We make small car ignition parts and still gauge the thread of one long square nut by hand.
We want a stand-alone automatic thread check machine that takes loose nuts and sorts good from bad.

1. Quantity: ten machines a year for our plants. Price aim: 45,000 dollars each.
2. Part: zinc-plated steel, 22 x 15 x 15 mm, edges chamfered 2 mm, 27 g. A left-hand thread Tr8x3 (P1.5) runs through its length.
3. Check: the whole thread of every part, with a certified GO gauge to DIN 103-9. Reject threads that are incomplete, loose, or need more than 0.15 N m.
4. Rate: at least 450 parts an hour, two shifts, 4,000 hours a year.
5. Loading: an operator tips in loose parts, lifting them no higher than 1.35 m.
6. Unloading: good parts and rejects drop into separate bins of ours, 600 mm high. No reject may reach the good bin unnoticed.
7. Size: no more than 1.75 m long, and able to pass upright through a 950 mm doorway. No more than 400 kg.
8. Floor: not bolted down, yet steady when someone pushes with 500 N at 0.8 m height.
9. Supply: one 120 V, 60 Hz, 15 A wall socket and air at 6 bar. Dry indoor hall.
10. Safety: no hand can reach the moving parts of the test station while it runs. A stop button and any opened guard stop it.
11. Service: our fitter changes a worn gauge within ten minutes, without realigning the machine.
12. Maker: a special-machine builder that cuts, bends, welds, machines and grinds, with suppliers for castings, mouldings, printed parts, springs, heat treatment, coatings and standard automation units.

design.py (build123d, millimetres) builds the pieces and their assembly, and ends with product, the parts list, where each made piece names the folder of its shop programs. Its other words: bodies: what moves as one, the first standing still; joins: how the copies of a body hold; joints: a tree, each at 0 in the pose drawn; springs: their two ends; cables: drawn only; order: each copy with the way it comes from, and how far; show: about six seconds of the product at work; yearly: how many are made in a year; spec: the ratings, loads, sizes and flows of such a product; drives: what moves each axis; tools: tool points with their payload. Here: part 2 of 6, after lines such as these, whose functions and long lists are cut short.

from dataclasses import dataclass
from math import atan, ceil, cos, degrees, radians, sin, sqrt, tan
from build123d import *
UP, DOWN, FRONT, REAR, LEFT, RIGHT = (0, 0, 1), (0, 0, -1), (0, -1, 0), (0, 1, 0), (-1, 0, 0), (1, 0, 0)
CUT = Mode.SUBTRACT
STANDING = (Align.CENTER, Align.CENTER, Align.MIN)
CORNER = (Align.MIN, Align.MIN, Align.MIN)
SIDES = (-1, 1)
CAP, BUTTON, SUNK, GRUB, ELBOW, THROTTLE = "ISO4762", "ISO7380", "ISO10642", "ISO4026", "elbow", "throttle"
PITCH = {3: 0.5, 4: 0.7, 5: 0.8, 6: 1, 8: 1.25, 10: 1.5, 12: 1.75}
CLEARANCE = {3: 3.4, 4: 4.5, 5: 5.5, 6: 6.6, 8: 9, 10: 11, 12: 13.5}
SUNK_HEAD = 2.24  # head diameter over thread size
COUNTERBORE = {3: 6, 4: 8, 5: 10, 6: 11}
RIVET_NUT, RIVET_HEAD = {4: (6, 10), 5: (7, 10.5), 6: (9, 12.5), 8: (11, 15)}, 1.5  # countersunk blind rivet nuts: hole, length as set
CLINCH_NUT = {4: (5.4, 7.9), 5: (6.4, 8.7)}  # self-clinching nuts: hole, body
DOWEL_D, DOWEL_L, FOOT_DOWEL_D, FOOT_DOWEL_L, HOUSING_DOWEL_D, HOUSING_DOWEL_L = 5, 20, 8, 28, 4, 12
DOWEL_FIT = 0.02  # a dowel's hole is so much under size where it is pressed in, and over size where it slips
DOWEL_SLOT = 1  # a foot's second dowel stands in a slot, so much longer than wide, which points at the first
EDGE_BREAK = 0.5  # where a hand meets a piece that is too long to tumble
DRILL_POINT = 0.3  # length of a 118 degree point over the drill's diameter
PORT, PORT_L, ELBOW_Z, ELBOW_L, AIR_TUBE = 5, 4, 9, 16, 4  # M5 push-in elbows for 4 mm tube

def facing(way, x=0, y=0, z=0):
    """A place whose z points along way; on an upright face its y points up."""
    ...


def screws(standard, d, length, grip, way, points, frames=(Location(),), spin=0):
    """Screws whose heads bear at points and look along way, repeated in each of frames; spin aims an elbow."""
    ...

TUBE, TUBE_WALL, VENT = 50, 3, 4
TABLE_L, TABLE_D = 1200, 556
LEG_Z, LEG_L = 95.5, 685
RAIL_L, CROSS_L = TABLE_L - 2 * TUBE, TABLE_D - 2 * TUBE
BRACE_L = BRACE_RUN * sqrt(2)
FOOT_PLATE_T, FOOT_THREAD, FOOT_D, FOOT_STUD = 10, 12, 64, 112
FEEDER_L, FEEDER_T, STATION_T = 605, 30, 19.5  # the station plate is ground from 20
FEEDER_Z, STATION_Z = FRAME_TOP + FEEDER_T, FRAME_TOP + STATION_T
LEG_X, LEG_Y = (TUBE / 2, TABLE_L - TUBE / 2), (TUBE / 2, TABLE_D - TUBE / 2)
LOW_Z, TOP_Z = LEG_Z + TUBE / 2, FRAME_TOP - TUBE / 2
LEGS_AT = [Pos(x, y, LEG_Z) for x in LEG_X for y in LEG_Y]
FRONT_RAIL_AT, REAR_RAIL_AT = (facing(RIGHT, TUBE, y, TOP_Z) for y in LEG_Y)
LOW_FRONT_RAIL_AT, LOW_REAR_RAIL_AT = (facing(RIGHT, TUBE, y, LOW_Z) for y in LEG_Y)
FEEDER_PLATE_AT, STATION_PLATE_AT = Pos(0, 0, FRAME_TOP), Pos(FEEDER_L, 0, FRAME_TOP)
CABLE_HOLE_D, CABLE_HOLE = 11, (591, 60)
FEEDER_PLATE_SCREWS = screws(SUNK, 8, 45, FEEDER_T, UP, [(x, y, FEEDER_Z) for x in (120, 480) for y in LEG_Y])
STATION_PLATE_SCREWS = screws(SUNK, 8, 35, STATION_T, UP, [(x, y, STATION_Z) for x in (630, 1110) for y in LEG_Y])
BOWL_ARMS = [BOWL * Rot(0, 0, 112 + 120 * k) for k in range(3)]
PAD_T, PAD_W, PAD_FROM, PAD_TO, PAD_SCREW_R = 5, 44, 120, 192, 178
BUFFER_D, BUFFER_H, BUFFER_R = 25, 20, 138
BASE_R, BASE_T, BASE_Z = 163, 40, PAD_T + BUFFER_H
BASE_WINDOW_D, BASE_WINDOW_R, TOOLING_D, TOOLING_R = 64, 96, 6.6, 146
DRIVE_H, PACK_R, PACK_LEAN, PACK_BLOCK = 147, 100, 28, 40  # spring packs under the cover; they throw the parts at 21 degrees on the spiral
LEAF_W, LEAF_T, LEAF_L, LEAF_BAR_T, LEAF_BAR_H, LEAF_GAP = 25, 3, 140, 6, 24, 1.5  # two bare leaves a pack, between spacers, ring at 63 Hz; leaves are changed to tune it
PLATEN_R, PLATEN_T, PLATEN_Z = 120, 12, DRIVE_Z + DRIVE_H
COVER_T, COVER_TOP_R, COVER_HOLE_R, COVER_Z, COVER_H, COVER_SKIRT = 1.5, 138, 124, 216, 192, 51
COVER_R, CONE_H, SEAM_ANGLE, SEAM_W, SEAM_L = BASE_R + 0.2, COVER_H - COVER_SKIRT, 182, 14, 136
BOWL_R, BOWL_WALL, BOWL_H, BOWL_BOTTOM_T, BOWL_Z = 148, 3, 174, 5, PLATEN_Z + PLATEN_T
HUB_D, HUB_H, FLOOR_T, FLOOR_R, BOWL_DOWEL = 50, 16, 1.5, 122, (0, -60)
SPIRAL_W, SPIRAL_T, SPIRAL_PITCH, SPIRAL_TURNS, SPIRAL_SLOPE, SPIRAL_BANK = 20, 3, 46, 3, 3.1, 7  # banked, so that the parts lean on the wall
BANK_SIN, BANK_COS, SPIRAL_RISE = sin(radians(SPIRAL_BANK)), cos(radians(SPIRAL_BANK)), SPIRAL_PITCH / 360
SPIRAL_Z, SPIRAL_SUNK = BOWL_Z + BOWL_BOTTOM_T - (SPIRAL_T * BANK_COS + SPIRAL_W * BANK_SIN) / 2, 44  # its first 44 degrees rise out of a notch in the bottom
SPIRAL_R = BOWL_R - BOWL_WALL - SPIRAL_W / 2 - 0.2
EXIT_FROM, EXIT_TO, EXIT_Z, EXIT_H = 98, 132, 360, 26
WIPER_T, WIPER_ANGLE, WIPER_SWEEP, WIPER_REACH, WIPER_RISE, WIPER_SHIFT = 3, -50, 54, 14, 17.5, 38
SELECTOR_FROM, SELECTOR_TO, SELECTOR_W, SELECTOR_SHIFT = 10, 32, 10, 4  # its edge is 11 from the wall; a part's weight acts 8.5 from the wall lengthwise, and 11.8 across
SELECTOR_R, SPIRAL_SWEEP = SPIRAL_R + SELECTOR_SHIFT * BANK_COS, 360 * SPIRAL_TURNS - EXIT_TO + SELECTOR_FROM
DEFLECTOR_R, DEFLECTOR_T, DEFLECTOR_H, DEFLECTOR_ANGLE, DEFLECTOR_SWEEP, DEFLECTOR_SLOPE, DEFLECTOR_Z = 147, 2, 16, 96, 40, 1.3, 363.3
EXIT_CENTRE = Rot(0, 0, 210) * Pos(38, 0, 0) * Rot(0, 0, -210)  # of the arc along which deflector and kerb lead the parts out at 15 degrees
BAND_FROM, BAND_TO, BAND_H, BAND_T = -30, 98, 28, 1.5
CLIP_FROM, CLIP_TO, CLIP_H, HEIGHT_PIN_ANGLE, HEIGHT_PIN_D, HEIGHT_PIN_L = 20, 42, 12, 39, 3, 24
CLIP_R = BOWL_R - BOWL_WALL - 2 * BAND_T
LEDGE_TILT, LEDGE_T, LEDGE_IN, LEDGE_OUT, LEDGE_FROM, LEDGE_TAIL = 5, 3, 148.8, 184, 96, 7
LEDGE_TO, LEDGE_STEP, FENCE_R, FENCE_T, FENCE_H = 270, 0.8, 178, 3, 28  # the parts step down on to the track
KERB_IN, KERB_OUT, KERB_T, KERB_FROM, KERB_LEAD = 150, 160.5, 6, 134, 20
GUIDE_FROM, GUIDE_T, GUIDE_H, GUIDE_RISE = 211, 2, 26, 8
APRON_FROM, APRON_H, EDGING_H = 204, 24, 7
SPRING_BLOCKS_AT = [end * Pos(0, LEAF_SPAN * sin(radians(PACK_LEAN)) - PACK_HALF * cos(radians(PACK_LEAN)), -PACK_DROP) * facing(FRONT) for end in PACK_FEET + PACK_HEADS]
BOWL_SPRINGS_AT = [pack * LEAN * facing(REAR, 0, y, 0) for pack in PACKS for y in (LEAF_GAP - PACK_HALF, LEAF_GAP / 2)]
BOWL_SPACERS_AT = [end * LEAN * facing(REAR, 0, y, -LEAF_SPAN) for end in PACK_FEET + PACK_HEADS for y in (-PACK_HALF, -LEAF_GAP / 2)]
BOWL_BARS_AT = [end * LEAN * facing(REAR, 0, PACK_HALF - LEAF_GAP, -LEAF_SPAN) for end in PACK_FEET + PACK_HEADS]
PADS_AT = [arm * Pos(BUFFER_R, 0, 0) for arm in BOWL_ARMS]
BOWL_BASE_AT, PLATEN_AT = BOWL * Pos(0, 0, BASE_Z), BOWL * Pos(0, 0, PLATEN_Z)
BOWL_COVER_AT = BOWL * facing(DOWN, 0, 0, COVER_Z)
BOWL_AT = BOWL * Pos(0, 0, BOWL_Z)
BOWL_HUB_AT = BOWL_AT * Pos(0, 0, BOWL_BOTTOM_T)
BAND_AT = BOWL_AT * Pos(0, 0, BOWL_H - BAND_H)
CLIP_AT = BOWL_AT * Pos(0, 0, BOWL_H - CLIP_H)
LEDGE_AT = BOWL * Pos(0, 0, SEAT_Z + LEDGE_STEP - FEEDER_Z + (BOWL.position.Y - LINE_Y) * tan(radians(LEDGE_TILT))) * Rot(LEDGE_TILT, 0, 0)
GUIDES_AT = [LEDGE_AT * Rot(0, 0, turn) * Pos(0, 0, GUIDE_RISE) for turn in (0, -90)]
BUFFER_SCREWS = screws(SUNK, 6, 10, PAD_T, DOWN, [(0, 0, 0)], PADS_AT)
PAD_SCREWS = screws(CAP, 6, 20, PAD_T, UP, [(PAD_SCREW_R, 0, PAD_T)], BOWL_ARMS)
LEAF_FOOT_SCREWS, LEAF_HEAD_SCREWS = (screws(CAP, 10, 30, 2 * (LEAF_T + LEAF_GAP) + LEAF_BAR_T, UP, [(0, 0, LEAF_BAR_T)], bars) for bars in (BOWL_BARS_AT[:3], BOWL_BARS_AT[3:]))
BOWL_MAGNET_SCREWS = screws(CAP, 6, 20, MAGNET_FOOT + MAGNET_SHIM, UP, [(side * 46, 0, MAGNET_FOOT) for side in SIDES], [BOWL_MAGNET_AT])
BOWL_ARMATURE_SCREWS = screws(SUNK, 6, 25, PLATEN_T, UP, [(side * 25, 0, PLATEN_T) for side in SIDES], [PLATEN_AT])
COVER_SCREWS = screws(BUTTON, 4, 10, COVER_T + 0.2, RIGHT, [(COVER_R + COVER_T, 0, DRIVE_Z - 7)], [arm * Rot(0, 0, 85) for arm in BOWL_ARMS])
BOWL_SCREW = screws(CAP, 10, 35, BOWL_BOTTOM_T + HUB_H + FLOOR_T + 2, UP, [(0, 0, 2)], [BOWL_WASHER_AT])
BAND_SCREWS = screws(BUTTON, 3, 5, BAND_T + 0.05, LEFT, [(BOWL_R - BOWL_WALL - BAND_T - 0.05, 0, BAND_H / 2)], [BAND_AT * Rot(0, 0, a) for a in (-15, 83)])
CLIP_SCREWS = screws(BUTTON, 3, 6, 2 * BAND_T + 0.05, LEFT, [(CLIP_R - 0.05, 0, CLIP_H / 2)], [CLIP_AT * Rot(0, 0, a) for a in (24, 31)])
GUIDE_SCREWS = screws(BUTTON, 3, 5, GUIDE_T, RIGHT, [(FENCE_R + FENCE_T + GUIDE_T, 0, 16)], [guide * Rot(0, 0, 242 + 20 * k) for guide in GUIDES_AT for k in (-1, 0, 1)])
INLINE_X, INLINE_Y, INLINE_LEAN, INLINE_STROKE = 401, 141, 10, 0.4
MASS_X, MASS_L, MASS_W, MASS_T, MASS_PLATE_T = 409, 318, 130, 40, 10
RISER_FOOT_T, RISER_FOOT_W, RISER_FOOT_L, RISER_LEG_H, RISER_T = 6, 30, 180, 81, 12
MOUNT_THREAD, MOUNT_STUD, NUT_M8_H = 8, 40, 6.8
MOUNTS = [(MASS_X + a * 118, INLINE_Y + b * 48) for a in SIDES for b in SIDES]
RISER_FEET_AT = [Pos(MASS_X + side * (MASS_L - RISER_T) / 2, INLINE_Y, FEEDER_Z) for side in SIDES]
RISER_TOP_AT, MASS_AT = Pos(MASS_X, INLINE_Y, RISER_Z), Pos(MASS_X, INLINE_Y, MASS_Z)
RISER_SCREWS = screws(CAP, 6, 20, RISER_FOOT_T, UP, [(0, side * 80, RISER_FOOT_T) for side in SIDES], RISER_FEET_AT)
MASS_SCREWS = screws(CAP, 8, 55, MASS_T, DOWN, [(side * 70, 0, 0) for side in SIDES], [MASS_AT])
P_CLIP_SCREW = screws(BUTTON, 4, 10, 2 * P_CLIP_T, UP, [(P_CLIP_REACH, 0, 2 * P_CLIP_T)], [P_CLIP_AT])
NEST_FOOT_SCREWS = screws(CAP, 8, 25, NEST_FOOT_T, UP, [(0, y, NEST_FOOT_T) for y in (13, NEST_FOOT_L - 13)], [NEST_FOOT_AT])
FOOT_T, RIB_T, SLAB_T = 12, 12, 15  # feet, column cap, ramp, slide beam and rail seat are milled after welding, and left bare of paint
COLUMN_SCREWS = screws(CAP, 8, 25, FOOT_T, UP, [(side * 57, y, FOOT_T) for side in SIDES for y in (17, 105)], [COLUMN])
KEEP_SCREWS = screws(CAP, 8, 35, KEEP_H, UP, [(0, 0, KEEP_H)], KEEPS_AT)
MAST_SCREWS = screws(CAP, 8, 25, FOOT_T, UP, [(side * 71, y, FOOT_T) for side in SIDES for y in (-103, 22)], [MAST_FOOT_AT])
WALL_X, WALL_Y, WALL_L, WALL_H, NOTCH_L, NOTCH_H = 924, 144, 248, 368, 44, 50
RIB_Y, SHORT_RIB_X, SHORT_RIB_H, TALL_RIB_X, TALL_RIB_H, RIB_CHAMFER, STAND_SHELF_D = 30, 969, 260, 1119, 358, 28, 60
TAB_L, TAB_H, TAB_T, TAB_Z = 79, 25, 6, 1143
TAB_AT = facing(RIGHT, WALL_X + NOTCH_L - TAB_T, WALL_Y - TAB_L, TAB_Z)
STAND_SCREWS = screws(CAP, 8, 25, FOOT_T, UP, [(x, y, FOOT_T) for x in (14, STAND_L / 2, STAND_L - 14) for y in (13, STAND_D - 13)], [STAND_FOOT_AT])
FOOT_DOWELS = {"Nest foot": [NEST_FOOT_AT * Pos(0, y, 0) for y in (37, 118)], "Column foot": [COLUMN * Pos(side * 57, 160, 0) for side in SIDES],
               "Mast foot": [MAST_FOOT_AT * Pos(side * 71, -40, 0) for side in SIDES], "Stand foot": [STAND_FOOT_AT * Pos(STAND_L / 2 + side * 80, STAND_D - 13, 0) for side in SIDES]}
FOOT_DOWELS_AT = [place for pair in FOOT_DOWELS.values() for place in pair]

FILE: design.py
# ---------------------------------------------------------------- Chutes and gate; x runs downhill, z stands on the floor
CHUTE_SLOPE, CHUTE_T, CHUTE_W, CHUTE_H, CHUTE_L = 35, 2, 77, 52, 718
CHUTE_SIN, CHUTE_TAN = sin(radians(CHUTE_SLOPE)), tan(radians(CHUTE_SLOPE))
CHUTE_BEND = 2 * CHUTE_T  # outer radius
CHUTE_HEAD_X, CHUTE_Z, INLET_L, INLET_H = 884, 1104, 30, 14
CHUTE = Pos(CHUTE_HEAD_X - CHUTE_BEND * CHUTE_SIN, RIB_Y, CHUTE_Z) * Rot(0, CHUTE_SLOPE, 0)
FORK_X, FORK_ANGLE, BRANCH_L = 360, 30, 385
FORK_L = CHUTE_W / sin(radians(FORK_ANGLE))
BRANCH = CHUTE * Pos(FORK_X, 0, 0) * Rot(0, 0, FORK_ANGLE)
DROP_Y, DROP_Z, DROP_L, DROP_H, DROP_CHEEK = 225, 1234, 233, 55, (1109, 1166)
DROP_W = WALL_X + NOTCH_L - TAB_T - CHUTE_HEAD_X + CHUTE_T
DROP = Pos(CHUTE_HEAD_X - CHUTE_T + DROP_W, DROP_Y, DROP_Z) * Rot(0, 0, -90) * Rot(0, CHUTE_SLOPE, 0)
LID_FROM, LID_TO, LID_T, LID_LIP = 110, 485, 3, 24
LID_AT = CHUTE * Pos(0, -CHUTE_W - LID_T, CHUTE_H + 2 * LID_T)
GATE_SWING, GATE_SKEW, FLAP_L, FLAP_H, FLAP_T, FLAP_Z = 30, -15, 142, 45, 2, 3
FLAP_TAIL, FLAP_EDGE, FLAP_BEVEL, HUB_RISE = 8, 0.4, 15, 30  # the flap runs on under its hub, so that the parts slide along one flat face
PIVOT = CHUTE * Pos(503, -3.5, 0)
GATE = PIVOT * Rot(0, 0, GATE_SKEW)
FLAP_HUB_D, FLAP_HUB_L, GATE_SHAFT, GATE_SHAFT_IN, GATE_SHAFT_FLAT = 16, 55, 8, 22, 3
FLAP_HUB_AT = PIVOT * Rot(0, 0, 180 + GATE_SWING) * Pos(0, 0, FLAP_Z + HUB_RISE)
FLAP_AT = FLAP_HUB_AT * facing(REAR, 0, -FLAP_T / 2, -HUB_RISE)
ROTARY_W, ROTARY_FRONT, ROTARY_BACK, ROTARY_H, ROTARY_Z, ROTARY_REACH, BARREL_D, BARREL_Y = 48, 18, 42, 44, 92, 90, 24, 22
ROTARY_AT = GATE * Pos(0, 0, ROTARY_Z)
GATE_SWITCH_X = 58  # a reed switch on each barrel reports the flap's place
GATE_PLATE_L, GATE_PLATE_H, GATE_PLATE_T = 190, 43, 6
GATE_PLATE_AT = GATE * facing(FRONT, 0, ROTARY_BACK + GATE_PLATE_T, CHUTE_H)
OUTLETS = [CHUTE * Pos(CHUTE_L, -CHUTE_W / 2, CHUTE_H - 8), BRANCH * Pos(BRANCH_L, -CHUTE_W / 2, CHUTE_H - 8)]
BAIL_H, BAIL_BACK, BAIL_OUT, CURTAIN_W, CURTAIN_H, CURTAIN_T = 14, 32, 22, 70, 66, 2
CURTAINS_AT = [outlet * facing(RIGHT, BAIL_OUT, 0, BAIL_H / 2) for outlet in OUTLETS]
REJECT_SENSOR_D, REJECT_SENSOR_L, REJECT_SENSOR_IN = 12, 50, 9
REJECT_SENSOR_AT = BRANCH * facing(REAR, 170, 0, 13)  # sees each rejected part leave by the branch, and is blind to the bright wall behind it
SHORT_RIB_SCREWS = screws(BUTTON, 5, 12, CHUTE_T, FRONT, [(SHORT_RIB_X + RIB_T / 2, RIB_Y - CHUTE_T, 1060)])
TALL_RIB_SCREWS = screws(BUTTON, 5, 12, CHUTE_T, FRONT, [(TALL_RIB_X + RIB_T / 2, RIB_Y - CHUTE_T, z) for z in (957, 982)])
TAB_SCREW = screws(BUTTON, 5, 10, TAB_T + CHUTE_T, UP, [(10, 16, TAB_T)], [TAB_AT])
LID_SCREWS = screws(BUTTON, 5, 8, LID_T + CHUTE_T, FRONT, [(x, -CHUTE_W - LID_T, 42) for x in (LID_FROM + 15, LID_TO - 15)], [CHUTE])
ROTARY_SCREWS = screws(CAP, 5, 16, GATE_PLATE_T, REAR, [(side * 15, ROTARY_BACK + GATE_PLATE_T, z) for side in SIDES for z in (10, 34)], [ROTARY_AT])
FLAP_SCREW = screws(GRUB, 4, 5, 0, LEFT, [(-FLAP_HUB_D / 2, 0, FLAP_HUB_L - 10)], [FLAP_HUB_AT])
BAIL_SCREWS = [screws(BUTTON, 4, 6, 2 * CHUTE_T, (0, side, 0), [(x, side * (CHUTE_W / 2 + CHUTE_T), 0) for x in (-24, -10)], OUTLETS) for side in SIDES]
CURTAIN_SCREWS = screws(BUTTON, 4, 8, CURTAIN_T + CHUTE_T, UP, [(side * 22, -BAIL_H / 2, CURTAIN_T) for side in SIDES], CURTAINS_AT)
ROTARY_PORTS = screws(THROTTLE, PORT, PORT_L, 0, REAR, [(0, BARREL_Y + 15, ROTARY_H / 2)], [ROTARY_AT * Pos(side * (ROTARY_REACH - 5), 0, 0) for side in SIDES], spin=(180, 0))

# ---------------------------------------------------------------- Guard
POST, POST_WALL, PANE_T, GUARD_TOP, PLUG_T = 25, 3, 6, 1650, 2
GUARD_X, GUARD_L, GUARD_D = 535, 480, 410
GUARD_END = GUARD_X + GUARD_L
POST_X, POST_Y = (GUARD_X + POST / 2, GUARD_END - POST / 2), (POST / 2, GUARD_D - POST / 2)
POST_FOOT_L, POST_FOOT_W, POST_FOOT_T, HUNG_POST_Z = 62, 35, 6, 1115
LOCK_POST_AT, HINGE_POST_AT = (Pos(POST_X[0], y, FEEDER_Z + POST_FOOT_T) for y in POST_Y)
HUNG_POST_AT, REAR_POST_AT = Pos(POST_X[1], POST_Y[0], HUNG_POST_Z), Pos(POST_X[1], POST_Y[1], STATION_Z + POST_FOOT_T)
POST_FEET_AT = [post * Pos(0, 0, -POST_FOOT_T) for post in (LOCK_POST_AT, HINGE_POST_AT, REAR_POST_AT * Rot(0, 0, -90))]
POST_FLANGE_L, POST_FLANGE_H = 62, 31
POST_FLANGE_AT = facing(FRONT, POST_X[1], WALL_Y - SLAB_T, HUNG_POST_Z + POST / 2)
POST_ARM_AT = POST_FLANGE_AT * Pos(0, 0, POST_FOOT_T)
PANE_Z, DOOR_Z, DOOR_GAP, RIGHT_PANE_Z, REAR_PANE_Z = 824, 1284, 4, 1186, 820
SKIRT_FROM, SKIRT_H = 40, 34  # beside the box bracket, the front pane laps over the station plate's edge
CHUTE_NOTCH = [(GUARD_END, 998), (874, 1097), (874, 1172), (GUARD_END, 1172)]  # x, z
CYLINDER_WINDOW = [(736, 1328), (836, 1328), (836, 1372), (796, 1372), (796, 1448), (760, 1448), (760, 1372), (736, 1372)]  # the nose block and the clamp's barrel fill it
FEEDER_NOTCH = [(70, PANE_Z), (70, 989), (84, 989), (84, 1018), (168, 1018), (168, 1161), (196, 1161), (196, 1040), (200, 1018), (200, 989), (212, 989), (212, PANE_Z)]  # y, z: close round feeder and track
GUARD_BLOCK_L, GUARD_BLOCK_H, SIDE_PANE_Z, TUBE_HOLE_D, TUBE_HOLE = 25, 20, 816, 20, (286, 1136)  # the side pane shuts the guard behind the stand
SIDE_PANE_X = GUARD_END - POST - GUARD_BLOCK_L - PANE_T
SIDE_PANE_AT = facing(RIGHT, SIDE_PANE_X, 0, RIGHT_PANE_Z - 2)
GUARD_BLOCKS_AT = [facing(LEFT, GUARD_END - POST, y, z) for y, heights in ((WALL_Y + POST / 2, (850, 1040)), (POST_Y[1], (850, 1120))) for z in heights]
FRONT_PANE_AT, REAR_PANE_AT = facing(FRONT, GUARD_X, 0, PANE_Z), facing(FRONT, GUARD_X, GUARD_D + PANE_T, REAR_PANE_Z)
LEFT_PANE_AT, DOOR_AT = (facing(RIGHT, GUARD_X - PANE_T, 0, z) for z in (PANE_Z, DOOR_Z))
RIGHT_PANE_AT = facing(RIGHT, GUARD_END, 0, RIGHT_PANE_Z)
TOP_PANE_AT = Pos(GUARD_X, 0, GUARD_TOP)
TOP_BLOCKS_AT = [Pos(x, y, GUARD_TOP - GUARD_BLOCK_L) for x in (GUARD_X + 1.5 * POST, GUARD_END - 1.5 * POST) for y in POST_Y]
HINGE_Y, HINGE_L, HINGE_LEAF, HINGE_T, HINGE_PIN, KNUCKLES, DOOR_SWING = GUARD_D - POST, 350, 20, 1.2, 3, 14, 172
HINGE_AT = Pos(GUARD_X - PANE_T - HINGE_T - HINGE_PIN / 2, HINGE_Y, DOOR_Z)
HINGE_STRIP_AT = DOOR_AT * Pos(HINGE_Y + DOOR_GAP / 2, 0, 0)
HINGE_HOLES = [DOOR_Z + 13 + 108 * k for k in range(4)]
KNOB_D, KNOB_AT = 36, facing(LEFT, GUARD_X - PANE_T, 38, 1456)
LOCK_PLATE_L, LOCK_PLATE_H, LOCK_PLATE_T, LOCK_Y, LOCK_Z, LOCK_W, LOCK_H, KEY_Z = 58, 58, 4, 43, 1335, 31, 97, 1415
LOCK_PLATE_AT = facing(RIGHT, GUARD_X + POST, 2, LOCK_Z + 5)
LOCK_AT, KEY_AT = Pos(GUARD_X + POST + LOCK_PLATE_T, LOCK_Y, LOCK_Z), Pos(GUARD_X, LOCK_Y, KEY_Z)
TIE_MOUNTS_AT = [facing(RIGHT, *spot) for spot in ((GUARD_X + POST, POST_Y[0], 940), (GUARD_X + POST, POST_Y[0], 1190), (TALL_RIB_X + RIB_T, 67, 1030), (WALL_X + WALL_L, WALL_Y - SLAB_T / 2, 1085))]
POST_FOOT_SCREWS = screws(CAP, 6, 20, POST_FOOT_T, UP, [(x, 5, POST_FOOT_T) for x in (-22, 22)], POST_FEET_AT)
POST_FLANGE_SCREWS = screws(CAP, 6, 16, POST_FOOT_T, UP, [(side * 22, 0, POST_FOOT_T) for side in SIDES], [POST_FLANGE_AT])
PANE_TOP_HOLE, STAGGER = GUARD_TOP - 24, 14  # so that the nuts in two faces of a post pass each other
PANE_HOLE, PANE_WASHER_D, PANE_WASHER_T = 8, 14, 2  # wide holes and rubber-faced washers let the panes grow and the posts stray
PANE_GRIP = PANE_T + PANE_WASHER_T  # the screws go in dry and are only nipped up on the rubber: threadlocker would craze the panes
FRONT_PANE_SCREWS = screws(BUTTON, 6, 20, PANE_GRIP, FRONT, [(POST_X[0], -PANE_GRIP, z) for z in (912, 1273, PANE_TOP_HOLE)] + [(POST_X[1], -PANE_GRIP, z) for z in (1188, PANE_TOP_HOLE)])
LEFT_PANE_SCREWS = screws(BUTTON, 6, 20, PANE_GRIP, LEFT, [(GUARD_X - PANE_GRIP, y, z) for y in POST_Y for z in (926, 1258)])
RIGHT_PANE_SCREWS = screws(BUTTON, 6, 20, PANE_GRIP, RIGHT, [(GUARD_END + PANE_GRIP, y, z) for y in POST_Y for z in (1202, PANE_TOP_HOLE - STAGGER)])
REAR_PANE_SCREWS = screws(BUTTON, 6, 20, PANE_GRIP, REAR, [(x, GUARD_D + PANE_GRIP, z) for x in POST_X for z in (870, 1240, PANE_TOP_HOLE - 2 * STAGGER)])
SIDE_PANE_SCREWS = screws(BUTTON, 6, 20, PANE_GRIP, UP, [(0, 0, GUARD_BLOCK_L + PANE_GRIP)], GUARD_BLOCKS_AT)
TOP_PANE_SCREWS = screws(BUTTON, 6, 20, PANE_GRIP, UP, [(0, 0, GUARD_BLOCK_L + PANE_GRIP)], TOP_BLOCKS_AT)
PANE_SCREWS = (FRONT_PANE_SCREWS, LEFT_PANE_SCREWS, RIGHT_PANE_SCREWS, REAR_PANE_SCREWS, TOP_PANE_SCREWS, SIDE_PANE_SCREWS)
PANE_WASHERS_AT = [place * Pos(0, 0, -PANE_WASHER_T) for series in PANE_SCREWS for place in series.places]
HINGE_POST_SCREWS, HINGE_DOOR_SCREWS = (screws(BUTTON, 4, length, PANE_T + HINGE_T, LEFT, [(GUARD_X - PANE_T - HINGE_T, HINGE_Y + side * POST / 2, z) for z in HINGE_HOLES]) for side, length in ((1, 20), (-1, 12)))
KNOB_SCREW = screws(BUTTON, 6, 16, PANE_T, DOWN, [(0, 0, -PANE_T)], [KNOB_AT])
KEY_SCREWS = screws(BUTTON, 4, 10, PANE_T, LEFT, [(-PANE_T, 0, side * 13) for side in SIDES], [KEY_AT])
LOCK_PLATE_SCREWS = screws(BUTTON, 5, 16, LOCK_PLATE_T, RIGHT, [(GUARD_X + POST + LOCK_PLATE_T, POST_Y[0], LOCK_Z + z) for z in (16, 52)])
LOCK_SCREWS = screws(CAP, 4, 30, LOCK_W - 5, RIGHT, [(LOCK_W - 5, side * 9, 52) for side in SIDES], [LOCK_AT])

# ---------------------------------------------------------------- Controls and supply
BOX_L, BOX_W, BOX_H, BOX_FLANGE, BOX_WALL, BOX_LID_H, BUTTON_PITCH, BUTTON_HOLE = 254, 80, 70, 14, 1.5, 8, 57, 30.5
BRACKET_W, BRACKET_T, BRACKET_OUT, BRACKET_DOWN, BRACKET_Z = 25, 5, 108, 84, 821
BOX_AT = Pos(424, -66, BRACKET_Z)
BOX_EARS = (BOX_L + BOX_FLANGE) / 2
BRACKETS_AT = [facing(RIGHT, BOX_AT.position.X + side * BOX_EARS - BRACKET_W / 2, 0, BRACKET_Z) for side in SIDES]
BUTTONS_AT = [BOX_AT * Pos((k - 1.5) * BUTTON_PITCH, 0, BOX_H + BOX_WALL) for k in range(4)]
CONTROL_L, CONTROL_W, CONTROL_H, CONTROL_EAR = 194, 88, 104, 10
CONTROL_AT = Pos(11, 0, FEEDER_Z)
ROCKERS, DIALS = [(24, 70), (126, 70)], [(72, 74), (174, 74)]
CORD_GRIPS, CORD_GRIP_L = [(76, 78, 8), (42, 78, 6), (22, 78, 6), (76, 52, 5)], 8  # y, z and cord: mains, bowl, inline feeder, run signals
AMPLIFIER_AT = Pos(236, 27, FEEDER_Z)
CABINET_X, CABINET_Z, CABINET_L, CABINET_H, CABINET_D, CABINET_WALL, CABINET_DOOR = 48, 42, 610, 915, 150, 1.5, 15
STRAP_W, STRAP_T, STRAP_Z, STRAP_X = 50, 10, 12, (CABINET_X + 70, CABINET_X + CABINET_L - 70)
CABINET_Y = TABLE_D + STRAP_T
STRAPS_AT = [facing(FRONT, x, CABINET_Y, STRAP_Z) for x in STRAP_X]
CABINET_AT = facing(REAR, CABINET_X + CABINET_L / 2, CABINET_Y, CABINET_Z)  # x runs to the left, y up, z to the door
PANEL_L, PANEL_H, PANEL_T, PANEL_RISE, DIN_L, DIN_W, DIN_H = 540, 840, 2, 16, 480, 35, 7.5  # 35 mm top-hat rail
PANEL_HOLE = 7  # M6, ISO 273 coarse: room for the cabinet's studs to stray
PANEL_AT = CABINET_AT * Pos(0, CABINET_H / 2, PANEL_RISE)
DIN_RAILS_AT = [PANEL_AT * Pos(0, y, PANEL_T) for y in (290, 60)]
BREAKERS_AT = [DIN_RAILS_AT[0] * Pos(x, 0, DIN_H) for x in (190, 170)]
LEAKAGE_AT, CONTACTOR_AT, SAFETY_RELAY_AT, SUPPLY_AT = (DIN_RAILS_AT[0] * Pos(x, 0, DIN_H) for x in (220, 110, 40, -30))
PLC_AT, TERMINALS_AT = (DIN_RAILS_AT[1] * Pos(x, 0, DIN_H) for x in (90, -130))
AMP_AT = PANEL_AT * Pos(-170, -190, PANEL_T)
EARTH_AT, LOCK_WASHER_T, EARTH_LUG_T, EARTH_LUG_L = PANEL_AT * Pos(-220, 160, PANEL_T), 1, 0.8, 22
BOND_AT = facing(REAR, STRAP_X[1], CABINET_Y + CABINET_WALL, CABINET_Z + CABINET_H - 26) * Rot(0, 0, 90)  # earths the cabinet
TABLE_BONDS_AT = [facing(REAR, 720, TABLE_D, TOP_Z + 8), Pos(585, 540, FEEDER_Z) * Rot(0, 0, 90), Pos(715, 515, STATION_Z) * Rot(0, 0, 180)]  # earth the frame and both plates, on bare metal
LOCK_WASHERS_AT = [EARTH_AT, BOND_AT, *TABLE_BONDS_AT]
EARTH_LUGS_AT = [place * Pos(0, 0, LOCK_WASHER_T) for place in LOCK_WASHERS_AT]
ISOLATOR_AT = facing(LEFT, CABINET_X, 645, 890)
GLAND_D = 16
GLANDS_AT = [facing(LEFT, CABINET_X, 672, 530), facing(RIGHT, CABINET_X + CABINET_L, 630, 785)] + [facing(RIGHT, CABINET_X + CABINET_L, y, z) for y in (630, 680) for z in (880, 835, 735, 690)]
GLANDS_AT += [facing(RIGHT, CABINET_X + CABINET_L, y, z) for y, z in ((680, 785), (630, 645))]  # run signals and earth wires
AIR_UNIT_AT = facing(REAR, LEG_X[1], TABLE_D, 630)
BRACKET_PLATE_SCREWS, BRACKET_RAIL_SCREWS = (screws(BUTTON, 6, length, BRACKET_T, FRONT, [(BOX_AT.position.X + side * BOX_EARS, -BRACKET_T, z) for side in SIDES]) for length, z in ((16, 793), (20, TOP_Z - 3)))
BOX_SCREWS = screws(CAP, 4, 6, BOX_WALL, UP, [(a * BOX_EARS, b * 30, BOX_WALL) for a in SIDES for b in SIDES], [BOX_AT])
CONTROL_SCREWS = screws(CAP, 4, 12, BOX_WALL, UP, [(x, 58, BOX_WALL) for x in (-CONTROL_EAR / 2, CONTROL_L + CONTROL_EAR / 2)], [CONTROL_AT])
AMPLIFIER_SCREWS = screws(CAP, 4, 12, 3, UP, [(side * 13, -8, 3) for side in SIDES], [AMPLIFIER_AT])
STRAP_SCREWS = screws(SUNK, 8, 25, STRAP_T, REAR, [(0, CABINET_Y, z) for z in (LOW_Z, TOP_Z)], [Pos(x, 0, 0) for x in STRAP_X])
CABINET_SCREWS = screws(CAP, 8, 10, CABINET_WALL, REAR, [(0, CABINET_Y + CABINET_WALL, CABINET_Z + z) for z in (160, CABINET_H - 90)], [Pos(x, 0, 0) for x in STRAP_X])
PANEL_SCREWS = screws(CAP, 6, 10, PANEL_T, UP, [(a * (PANEL_L / 2 - 18), b * (PANEL_H / 2 - 18), PANEL_T) for a in SIDES for b in SIDES], [PANEL_AT])
DIN_SCREWS = screws(BUTTON, 4, 6, 1 + PANEL_T, UP, [(side * (DIN_L / 2 - 12), 0, 1) for side in SIDES], DIN_RAILS_AT)
AMP_SCREWS = screws(CAP, 4, 8, 3 + PANEL_T, UP, [(0, side * 87, 3) for side in SIDES], [AMP_AT])
EARTH_STUD = screws(BUTTON, 5, 10, PANEL_T, DOWN, [(0, 0, -PANEL_T)], [EARTH_AT])
BOND_SCREW = screws(CAP, 5, 12, EARTH_LUG_T + LOCK_WASHER_T + CABINET_WALL, UP, [(0, 0, EARTH_LUG_T)], EARTH_LUGS_AT[1:2])
TABLE_BOND_SCREWS = screws(CAP, 5, 12, EARTH_LUG_T + LOCK_WASHER_T, UP, [(0, 0, EARTH_LUG_T)], EARTH_LUGS_AT[2:])
AIR_UNIT_SCREWS = screws(CAP, 6, 16, 3, UP, [(side * 12, 88, 3) for side in SIDES], [AIR_UNIT_AT])

# ---------------------------------------------------------------- Nuts in walls too thin to tap: each series, and the piece that holds each screw's nut
RIVETED = {
    FEEDER_PLATE_SCREWS: ["Front rail", "Rear rail"] * 2, STATION_PLATE_SCREWS: ["Front rail", "Rear rail"] * 2, STRAP_SCREWS: ["Low rear rail", "Rear rail"] * 2,
    BRACKET_RAIL_SCREWS: ["Front rail"] * 2, AIR_UNIT_SCREWS: ["Air leg"] * 2, LOCK_PLATE_SCREWS: ["Lock post"] * 2, HINGE_POST_SCREWS: ["Hinge post"] * 4,
    FRONT_PANE_SCREWS: ["Lock post"] * 3 + ["Hung post"] * 2, LEFT_PANE_SCREWS: ["Lock post"] * 2 + ["Hinge post"] * 2,
    RIGHT_PANE_SCREWS: ["Hung post"] * 2 + ["Rear post"] * 2, REAR_PANE_SCREWS: ["Hinge post"] * 3 + ["Rear post"] * 3,
}
CLINCHED = {
    LID_SCREWS: ["Main chute"] * 2, TAB_SCREW: ["Upper chute"], **{series: ["Main chute"] * 2 + ["Branch chute"] * 2 for series in BAIL_SCREWS},
    DIN_SCREWS: ["Mounting panel"] * 4, AMP_SCREWS: ["Mounting panel"] * 2,
}


# ================================================================ Features
def block(x0, x1, y0, y1, z0, z1, mode=Mode.ADD):
    with Locations((min(x0, x1), min(y0, y1), min(z0, z1))):
        Box(abs(x1 - x0), abs(y1 - y0), abs(z1 - z0), align=CORNER, mode=mode)


def pin(d, length, start=(0, 0, 0), way=UP, mode=Mode.ADD):
    with Locations(facing(way, *start)):
        Cylinder(d / 2, length, align=STANDING, mode=mode)


def outline(points, plane=Plane.XY):
    """A sketch of a polygon; a third number rounds that corner."""
    with BuildSketch(plane) as sketch:
        Polygon(*[point[:2] for point in points], align=None)
        for x, y, radius in (point for point in points if len(point) == 3):
            fillet(sketch.vertices().sort_by_distance((x, y, 0))[0], radius)
    return sketch.sketch


def plate(points, thickness, plane=Plane.XY, mode=Mode.ADD):
    extrude(outline(points, plane), amount=thickness, dir=plane.z_dir, mode=mode)


def dressed_plate(points, thickness, plane=Plane.XY):
    """A plate whose rim is broken on both faces."""
    with BuildPart() as blank:
        plate(points, thickness, plane)
        chamfer(blank.edges().filter_by(plane), EDGE_BREAK)
    add(blank.part)


def oblong(x0, x1, y0, y1, *radius):
    return [(x, y, *radius) for x, y in ((x0, y0), (x1, y0), (x1, y1), (x0, y1))]


def turned(points, start=0, end=360, mode=Mode.ADD):
    """Revolves a profile of (radius, z) about z."""
    revolve(outline(points, Plane.XZ.rotated((0, 0, start))), Axis.Z, end - start, mode=mode)


def hexagon(flats, z0, z1, mode=Mode.ADD):
    with BuildSketch(Plane.XY.offset(z0)) as sketch:
        RegularPolygon(flats / 2, 6, major_radius=False)
    extrude(sketch.sketch, amount=z1 - z0, mode=mode)


def tube(size, wall, length, start=0):
    """Square tube along z, with an outer corner radius of 1.5 walls."""
    with BuildSketch(Plane.XY.offset(start)) as sketch:
        RectangleRounded(size, size, 1.5 * wall)
        RectangleRounded(size - 2 * wall, size - 2 * wall, 0.5 * wall, mode=CUT)
    extrude(sketch.sketch, amount=length)


def mitre(z, angle, keep):
    """Saws off the end at z; the cut rises by angle toward +y."""
    split(bisect_by=Plane((0, 0, z), z_dir=(0, -sin(radians(angle)), cos(radians(angle)))), keep=keep)


def angle_section(leg_x, leg_y, t):
    """A folded angle with its outer corner on the origin and an inner radius of one thickness."""
    x, y = (t if leg > 0 else -t for leg in (leg_x, leg_y))
    return [(0, 0, 2 * t), (leg_x, 0), (leg_x, y), (x, y, t), (x, leg_y), (0, leg_y)]


def channel_section(width, height, t):
    """A folded channel from x = -width to 0, standing on y = 0."""
    return [(0, 0, 2 * t), (0, height), (-t, height), (-t, t, t), (t - width, t, t), (t - width, height), (-width, height), (-width, 0, 2 * t)]


def seats(series, at, copy=None):
    """Where a series' screws lie in the piece that stands at at."""
    return [at.inverse() * place for place in (series.places if copy is None else series.copies[copy])]


def clear(series, at, copy=None, sink=0):
    """Clearance holes for a series: countersunk where its screws are, or counterbored by sink."""
    r, head = CLEARANCE[series.d] / 2, SUNK_HEAD * series.d / 2
    mouth = [(r, r - head), (head, 0)] if series.standard == SUNK else [(r, 0), (COUNTERBORE[series.d] / 2, 0), (COUNTERBORE[series.d] / 2, sink)] if sink else [(r, 0.5)]
    bore(seats(series, at, copy), [(r, -series.grip - 0.5), *mouth])


def tap(series, at, copy=None, through=None):
    """Tapped holes for a series, blind or through a wall of that thickness."""
    places = [place * Pos(0, 0, -series.grip) for place in seats(series, at, copy)]
    if through:
        bore(places, [(series.d / 2, -through - 0.5), (series.d / 2, 0.5)])
    else:
        tap_blind(places, series.d, ceil(series.length - series.grip + 1.5 * PITCH[series.d]))


def tap_blind(places, d, depth, drilled=None):
    core = round(d - PITCH[d] + 0.01, 1)
    drilled = drilled or depth + ceil(2 * PITCH[d])
    bore(places, [(0, -drilled - DRILL_POINT * core), (core / 2, -drilled), (core / 2, -depth), (d / 2, -depth), (d / 2, 1)])


def nut_holes(name, at):
    """The holes for a piece's rivet nuts and clinch nuts."""
    for series, holders in (RIVETED | CLINCHED).items():
        places = [place * Pos(0, 0, -series.grip) for place, holder in zip(seats(series, at), holders) if holder == name]
        if places and series in RIVETED:
            r = RIVET_NUT[series.d][0] / 2
            bore(places, [(r, -TUBE_WALL - 0.5), (r, -RIVET_HEAD), (r + RIVET_HEAD, 0)])
        elif places:
            r = CLINCH_NUT[series.d][0] / 2
            bore(places, [(r, -0.5), (r, series.grip)])


def socket(series, at, copy=None):
    """A bought unit's threads for a series."""
    bore(seats(series, at, copy), [(series.d / 2, -series.length - 0.5), (series.d / 2, 0.5 - series.grip)])


def bore(places, wall):
    """Cuts holes whose wall is a list of (radius, z), from the bottom up."""
    with BuildPart() as tool:
        turned(([(0, wall[0][1])] if wall[0][0] else []) + wall + [(0, wall[-1][1])])
    with Locations(*places):
        add(tool.part, mode=CUT)


def vent(size, wall, z):
    pin(VENT, wall + 1, (0, -size / 2 - 0.5, z), REAR, CUT)


def dowel_holes(places, at, d, below, above):
    """Reamed holes for dowels that stand at these places."""
    bore([at.inverse() * place for place in places], [(d / 2, -below), (d / 2, above)])


def foot_dowel_holes(name, at):
    """A reamed hole places the foot, and a milled slot keeps it from turning."""
    dowel_holes(FOOT_DOWELS[name][:1], at, FOOT_DOWEL_D + DOWEL_FIT, 1, FOOT_DOWEL_L)
    first, second = ((at.inverse() * place).position for place in FOOT_DOWELS[name])
    with BuildSketch(Plane(second, x_dir=second - first, z_dir=UP)) as slot:
        SlotCenterToCenter(DOWEL_SLOT, FOOT_DOWEL_D + DOWEL_FIT)
    extrude(slot.sketch, amount=FOOT_DOWEL_L, mode=CUT)


def pane_holes(series, at):
    bore(seats(series, at), [(PANE_HOLE / 2, -PANE_GRIP - 0.5), (PANE_HOLE / 2, 0)])


# ================================================================ Table
def make_leg():
    with BuildPart() as part:
        tube(TUBE, TUBE_WALL, LEG_L)
    return part.part


def make_air_leg():
    with BuildPart() as part:
        tube(TUBE, TUBE_WALL, LEG_L)
        nut_holes("Air leg", LEGS_AT[3])
    return part.part


def make_front_rail():
    with BuildPart() as part:
        tube(TUBE, TUBE_WALL, RAIL_L)
        nut_holes("Front rail", FRONT_RAIL_AT)
    return part.part


def make_rear_rail():
    with BuildPart() as part:
        tube(TUBE, TUBE_WALL, RAIL_L)
        nut_holes("Rear rail", REAR_RAIL_AT)
        tap(TABLE_BOND_SCREWS, REAR_RAIL_AT, 0, through=TUBE_WALL)
    return part.part


def make_low_front_rail():
    with BuildPart() as part:
        tube(TUBE, TUBE_WALL, RAIL_L)
        vent(TUBE, TUBE_WALL, RAIL_L / 2)
    return part.part


def make_low_rear_rail():
    with BuildPart() as part:
        tube(TUBE, TUBE_WALL, RAIL_L)
        nut_holes("Low rear rail", LOW_REAR_RAIL_AT)
    return part.part


def make_cross_rail():
    with BuildPart() as part:
        tube(TUBE, TUBE_WALL, CROSS_L)
        vent(TUBE, TUBE_WALL, CROSS_L / 2)
    return part.part


def make_brace():
    with BuildPart() as part:
        tube(TUBE, TUBE_WALL, BRACE_L + 2 * TUBE, -TUBE)
        mitre(0, 45, Keep.TOP)
        mitre(BRACE_L, -45, Keep.BOTTOM)
        vent(TUBE, TUBE_WALL, BRACE_L / 2)
    return part.part


def make_foot_plate():
    with BuildPart() as part:
        plate(oblong(-TUBE / 2, TUBE / 2, -TUBE / 2, TUBE / 2, 1.5 * TUBE_WALL), FOOT_PLATE_T)
        Hole(FOOT_THREAD / 2)
    return part.part


def make_feeder_plate():
    with BuildPart() as part:
        dressed_plate(oblong(0, FEEDER_L, 0, TABLE_D, 3), FEEDER_T)
        with Locations(CABLE_HOLE):
            Hole(CABLE_HOLE_D / 2)
        clear(FEEDER_PLATE_SCREWS, FEEDER_PLATE_AT)
        for series in (PAD_SCREWS, RISER_SCREWS, POST_FOOT_SCREWS, CONTROL_SCREWS, AMPLIFIER_SCREWS, BRACKET_PLATE_SCREWS):
            tap(series, FEEDER_PLATE_AT)
        tap(TABLE_BOND_SCREWS, FEEDER_PLATE_AT, 1)
    return part.part


def make_station_plate():
    with BuildPart() as part:
        dressed_plate(oblong(0, TABLE_L - FEEDER_L, 0, TABLE_D, 3), STATION_T)
        clear(STATION_PLATE_SCREWS, STATION_PLATE_AT)
        for series in (NEST_FOOT_SCREWS, COLUMN_SCREWS, KEEP_SCREWS, MAST_SCREWS, STAND_SCREWS):
            tap(series, STATION_PLATE_AT, through=STATION_T)
        for series in (POST_FOOT_SCREWS, TABLE_BOND_SCREWS):
            tap(series, STATION_PLATE_AT, 2, through=STATION_T)
        dowel_holes(FOOT_DOWELS_AT, STATION_PLATE_AT, FOOT_DOWEL_D - DOWEL_FIT, STATION_T + 1, 1)
    return part.part


# ================================================================ Bowl feeder
def make_bowl_pad():
    with BuildPart() as part:
        plate(oblong(PAD_FROM - BUFFER_R, PAD_TO - BUFFER_R, -PAD_W / 2, PAD_W / 2, 3), PAD_T)
        clear(BUFFER_SCREWS, PADS_AT[0], 0)
        clear(PAD_SCREWS, PADS_AT[0], 0)
    return part.part


def make_bowl_base():
    with BuildPart() as part:
        Cylinder(BASE_R, BASE_T, align=STANDING)
        with PolarLocations(BASE_WINDOW_R, 3, start_angle=BOWL_ARMS[0].orientation.Z + 60):
            Hole(BASE_WINDOW_D / 2)
        with PolarLocations(TOOLING_R, 3, start_angle=BOWL_ARMS[0].orientation.Z + 60):
            Hole(TOOLING_D / 2)  # hold it while its rim is milled
        tap_blind([BOWL_BASE_AT.inverse() * pad * facing(DOWN, 0, 0, BASE_Z) for pad in PADS_AT], 6, 20)
        tap(BOWL_MAGNET_SCREWS, BOWL_BASE_AT)
        tap(COVER_SCREWS, BOWL_BASE_AT)
    return part.part


def make_spring_block():
    with BuildPart() as part:
        block(-LEAF_W / 2, LEAF_W / 2, -PACK_BLOCK / 2, PACK_BLOCK / 2, -PACK_BLOCK / 2, PACK_BLOCK)
        mitre(0, PACK_LEAN, Keep.TOP)
        tap(LEAF_FOOT_SCREWS, SPRING_BLOCKS_AT[0], 0)
    return part.part

def make_bowl_spring():
    with BuildPart() as part:
        plate(oblong(-LEAF_W / 2, LEAF_W / 2, -LEAF_L / 2, LEAF_L / 2, 2), LEAF_T)
        clear(LEAF_FOOT_SCREWS, BOWL_SPRINGS_AT[0], 0)
        clear(LEAF_HEAD_SCREWS, BOWL_SPRINGS_AT[0], 0)
    return part.part


def make_bowl_spring_bar():
    with BuildPart() as part:
        plate(oblong(-LEAF_W / 2, LEAF_W / 2, -LEAF_BAR_H / 2, LEAF_BAR_H / 2, 2), LEAF_BAR_T)
        clear(LEAF_FOOT_SCREWS, BOWL_BARS_AT[0], 0)
    return part.part


def make_bowl_spring_spacer():  # keeps the leaves off each other and off the block's edge
    with BuildPart() as part:
        plate(oblong(-LEAF_W / 2, LEAF_W / 2, -LEAF_BAR_H / 2, LEAF_BAR_H / 2, 2), LEAF_GAP)
        clear(LEAF_FOOT_SCREWS, BOWL_SPACERS_AT[0], 0)
    return part.part


def make_bowl_platen():
    with BuildPart() as part:
        Cylinder(PLATEN_R, PLATEN_T, align=STANDING)
        clear(BOWL_ARMATURE_SCREWS, PLATEN_AT)
        tap(BOWL_SCREW, PLATEN_AT, through=PLATEN_T)
        with Locations(BOWL_DOWEL):
            Hole((DOWEL_D - DOWEL_FIT) / 2)
    return part.part


def spun_wall(inside, t):
    """The section of a spun shell whose inside runs through the points (radius, z)."""
    normals = [Vector(b[1] - a[1], a[0] - b[0]).normalized() for a, b in zip(inside, inside[1:])]
    steps = [normals[0], *[(p + q) / (1 + p.dot(q)) for p, q in zip(normals, normals[1:])], normals[-1]]
    return inside + [(r + t * step.X, z + t * step.Y, *[bend + t for bend in rest]) for (r, z, *rest), step in zip(inside, steps)][::-1]


COVER_INSIDE = [(COVER_HOLE_R, 0), (COVER_TOP_R, 0, 4), (COVER_R, CONE_H, 10), (COVER_R, COVER_H)]
FLOOR_INSIDE = [(CLEARANCE[10] / 2, 0), (HUB_D / 2 + 2, 0, 10), (FLOOR_R, HUB_H)]


def make_bowl_cover():
    with BuildPart() as part:
        turned(spun_wall(COVER_INSIDE, COVER_T))
        clear(COVER_SCREWS, BOWL_COVER_AT)
    return part.part


def make_cover_seam():
    with BuildPart() as part:
        plate(oblong(-SEAM_W / 2, SEAM_W / 2, -SEAM_L / 2, SEAM_L / 2, 1), COVER_T)
    return part.part


def make_bowl_bottom():
    with BuildPart() as part:
        Cylinder(BOWL_R - BOWL_WALL - 0.1, BOWL_BOTTOM_T, align=STANDING)
        turned(oblong(SPIRAL_R - SPIRAL_W / 2 - 0.3, BOWL_R, 0, BOWL_BOTTOM_T), EXIT_TO - 0.2, EXIT_TO + SPIRAL_SUNK, CUT)
        clear(BOWL_SCREW, BOWL_AT)
        with Locations(BOWL_DOWEL):
            Hole((DOWEL_D + DOWEL_FIT) / 2)
    return part.part


def make_bowl_hub():
    with BuildPart() as part:
        Cylinder(HUB_D / 2, HUB_H, align=STANDING)
        clear(BOWL_SCREW, BOWL_HUB_AT)
    return part.part


def make_bowl_floor():
    with BuildPart() as part:
        turned(spun_wall(FLOOR_INSIDE, FLOOR_T))
    return part.part


def make_bowl_wall():
    with BuildPart() as part:
        turned(oblong(BOWL_R - BOWL_WALL, BOWL_R, 0, BOWL_H))
        turned(oblong(SPIRAL_R, LEDGE_OUT, EXIT_Z - BOWL_Z, EXIT_Z - BOWL_Z + EXIT_H), EXIT_FROM, EXIT_TO, CUT)
        for series in (BAND_SCREWS, CLIP_SCREWS):
            tap(series, BOWL_AT, through=BOWL_WALL)
    return part.part


def bowl_track(radius, width, angle):
    """A length of the spiral: flat bar, coiled on edge and banked toward the wall."""
    path = Edge.make_helix(SPIRAL_PITCH, angle * SPIRAL_RISE, radius)
    with BuildSketch(Plane(path @ 0, x_dir=RIGHT, z_dir=path % 0)) as section:
        Rectangle(width, SPIRAL_T, rotation=SPIRAL_BANK)
    sweep(section.sketch, path, is_frenet=True)


def make_bowl_spiral():
    with BuildPart() as part:
        bowl_track(SPIRAL_R, SPIRAL_W, SPIRAL_SWEEP)
    return part.part


def make_bowl_wiper():  # a feathered blade that sweeps off parts which stand on end or ride on others
    wall = BOWL_R - BOWL_WALL - 0.1
    with BuildPart() as part:
        turned(oblong(wall - 2 * WIPER_REACH, wall, 0, WIPER_T), -WIPER_SWEEP / 2, WIPER_SWEEP / 2)
        with PolarLocations(WIPER_SHIFT, 1, start_angle=180 + WIPER_SWEEP / 2):
            Hole(wall - WIPER_REACH + WIPER_SHIFT)
    return part.part


def make_bowl_selector():  # a narrow length of the spiral, off which parts that lie across it topple
    with BuildPart() as part:
        bowl_track(SELECTOR_R, SELECTOR_W, SELECTOR_TO - SELECTOR_FROM)
    return part.part


def make_exit_track():
    with BuildPart() as part:
        bowl_track(SPIRAL_R, SPIRAL_W, EXIT_TO - SELECTOR_TO)
    return part.part


def make_bowl_deflector():  # turns the parts out through the wall
    with BuildPart() as part:
        turned(oblong(DEFLECTOR_R - DEFLECTOR_T, DEFLECTOR_R, 0, DEFLECTOR_H), -DEFLECTOR_SWEEP / 2, DEFLECTOR_SWEEP / 2)
    return part.part


def make_rim_band():
    with BuildPart() as part:
        turned(oblong(BOWL_R - BOWL_WALL - BAND_T, BOWL_R - BOWL_WALL, 0, BAND_H), BAND_FROM, BAND_TO)
        chamfer(part.edges().filter_by(Plane.XY), EDGE_BREAK)
        clear(BAND_SCREWS, BAND_AT)
        clear(CLIP_SCREWS, BAND_AT)
    return part.part


def make_band_clip():
    with BuildPart() as part:
        turned(oblong(CLIP_R, CLIP_R + BAND_T, 0, CLIP_H), CLIP_FROM, CLIP_TO)
        clear(CLIP_SCREWS, CLIP_AT)
    return part.part


def make_height_pin():  # only a part that lies flat passes under it
    with BuildPart() as part:
        pin(HEIGHT_PIN_D, HEIGHT_PIN_L)
    return part.part


def make_bowl_ledge():
    with BuildPart() as part:
        turned(oblong(LEDGE_IN, LEDGE_OUT, -LEDGE_T, 0), LEDGE_FROM, LEDGE_TO)
        block(0, LEDGE_TAIL, -LEDGE_OUT, -LEDGE_IN, -LEDGE_T, 0)
        chamfer(part.edges().filter_by(Plane.XY), EDGE_BREAK)
    return part.part


def make_ledge_kerb():  # carries on the deflector's arc, and keeps the parts lengthwise along the fence
    with BuildPart() as part:
        turned(oblong(KERB_IN, KERB_OUT, 0, KERB_T), KERB_FROM, KERB_FROM + KERB_LEAD)
        pin(2 * DEFLECTOR_R, KERB_T, EXIT_CENTRE.position, UP, Mode.INTERSECT)
        turned(oblong(KERB_IN, KERB_OUT, 0, KERB_T), KERB_FROM + KERB_LEAD, LEDGE_TO)
        block(0, LEDGE_TAIL, -KERB_OUT, -KERB_IN, 0, KERB_T)
    return part.part


def make_ledge_apron():
    with BuildPart() as part:
        turned(oblong(FENCE_R, FENCE_R + FENCE_T, 0, APRON_H), APRON_FROM, LEDGE_TO)
    return part.part


def make_ledge_edging():
    with BuildPart() as part:
        turned(oblong(LEDGE_OUT + 0.1, LEDGE_OUT + 0.1 + GUIDE_T, 0, EDGING_H), GUIDE_FROM, LEDGE_TO)
    return part.part


def make_bowl_fence():
    with BuildPart() as part:
        turned(oblong(FENCE_R, FENCE_R + FENCE_T, 0, FENCE_H), LEDGE_FROM, LEDGE_TO)
        chamfer(part.edges().filter_by(Plane.XY), EDGE_BREAK)
        tap(GUIDE_SCREWS, LEDGE_AT, through=FENCE_T)
    return part.part


def make_guide_rail():
    with BuildPart() as part:
        turned(oblong(FENCE_R + FENCE_T, FENCE_R + FENCE_T + GUIDE_T, 0, GUIDE_H), GUIDE_FROM, LEDGE_TO + 2)
        for k in range(3):
            clear(GUIDE_SCREWS, GUIDES_AT[0], k)
    return part.part


# ================================================================ Inline feeder
def make_riser_foot():
    with BuildPart() as part:
        plate(oblong(-RISER_FOOT_W / 2, RISER_FOOT_W / 2, -RISER_FOOT_L / 2, RISER_FOOT_L / 2, 3), RISER_FOOT_T)
        clear(RISER_SCREWS, RISER_FEET_AT[0], 0)
    return part.part


def make_riser_leg():
    with BuildPart() as part:
        plate(oblong(-MASS_W / 2, MASS_W / 2, 0, RISER_LEG_H), RISER_T)
    return part.part


def make_riser_top():
    with BuildPart() as part:
        dressed_plate(oblong(-MASS_L / 2, MASS_L / 2, -MASS_W / 2, MASS_W / 2), RISER_T)
        with Locations(*[(x - MASS_X, y - INLINE_Y) for x, y in MOUNTS]):
            Hole(CLEARANCE[MOUNT_THREAD] / 2)
    return part.part


def make_counter_mass():
    with BuildPart() as part:
        dressed_plate(oblong(-MASS_L / 2, MASS_L / 2, -MASS_W / 2, MASS_W / 2, 5), MASS_T - MASS_PLATE_T, Plane.XY.offset(MASS_PLATE_T))
        clear(MASS_SCREWS, MASS_AT)
        r = CLEARANCE[MOUNT_THREAD] / 2
        bore([facing(DOWN, x - MASS_X, y - INLINE_Y, MASS_PLATE_T) for x, y in MOUNTS], [(0, -4 - DRILL_POINT * 2 * r), (r, -4), (r, 1)])  # room for the mounts' studs
    return part.part


def make_mass_plate():
    with BuildPart() as part:
        plate(oblong(-MASS_L / 2, MASS_L / 2, -MASS_W / 2, MASS_W / 2, 5), MASS_PLATE_T)
        clear(MASS_SCREWS, MASS_AT)
        tap(P_CLIP_SCREW, MASS_AT, through=MASS_PLATE_T)
        with Locations(*[(x - MASS_X, y - INLINE_Y) for x, y in MOUNTS]):
            Hole(MOUNT_THREAD / 2)
    return part.part


def leaning(length, height, *radius):
    """A parallelogram that leans back like the inline feeder's springs."""
    shift = height / 2 * tan(radians(INLINE_LEAN))
    return [(a * length / 2 - b * shift, b * height / 2, *radius) for a, b in ((-1, -1), (1, -1), (1, 1), (-1, 1))]
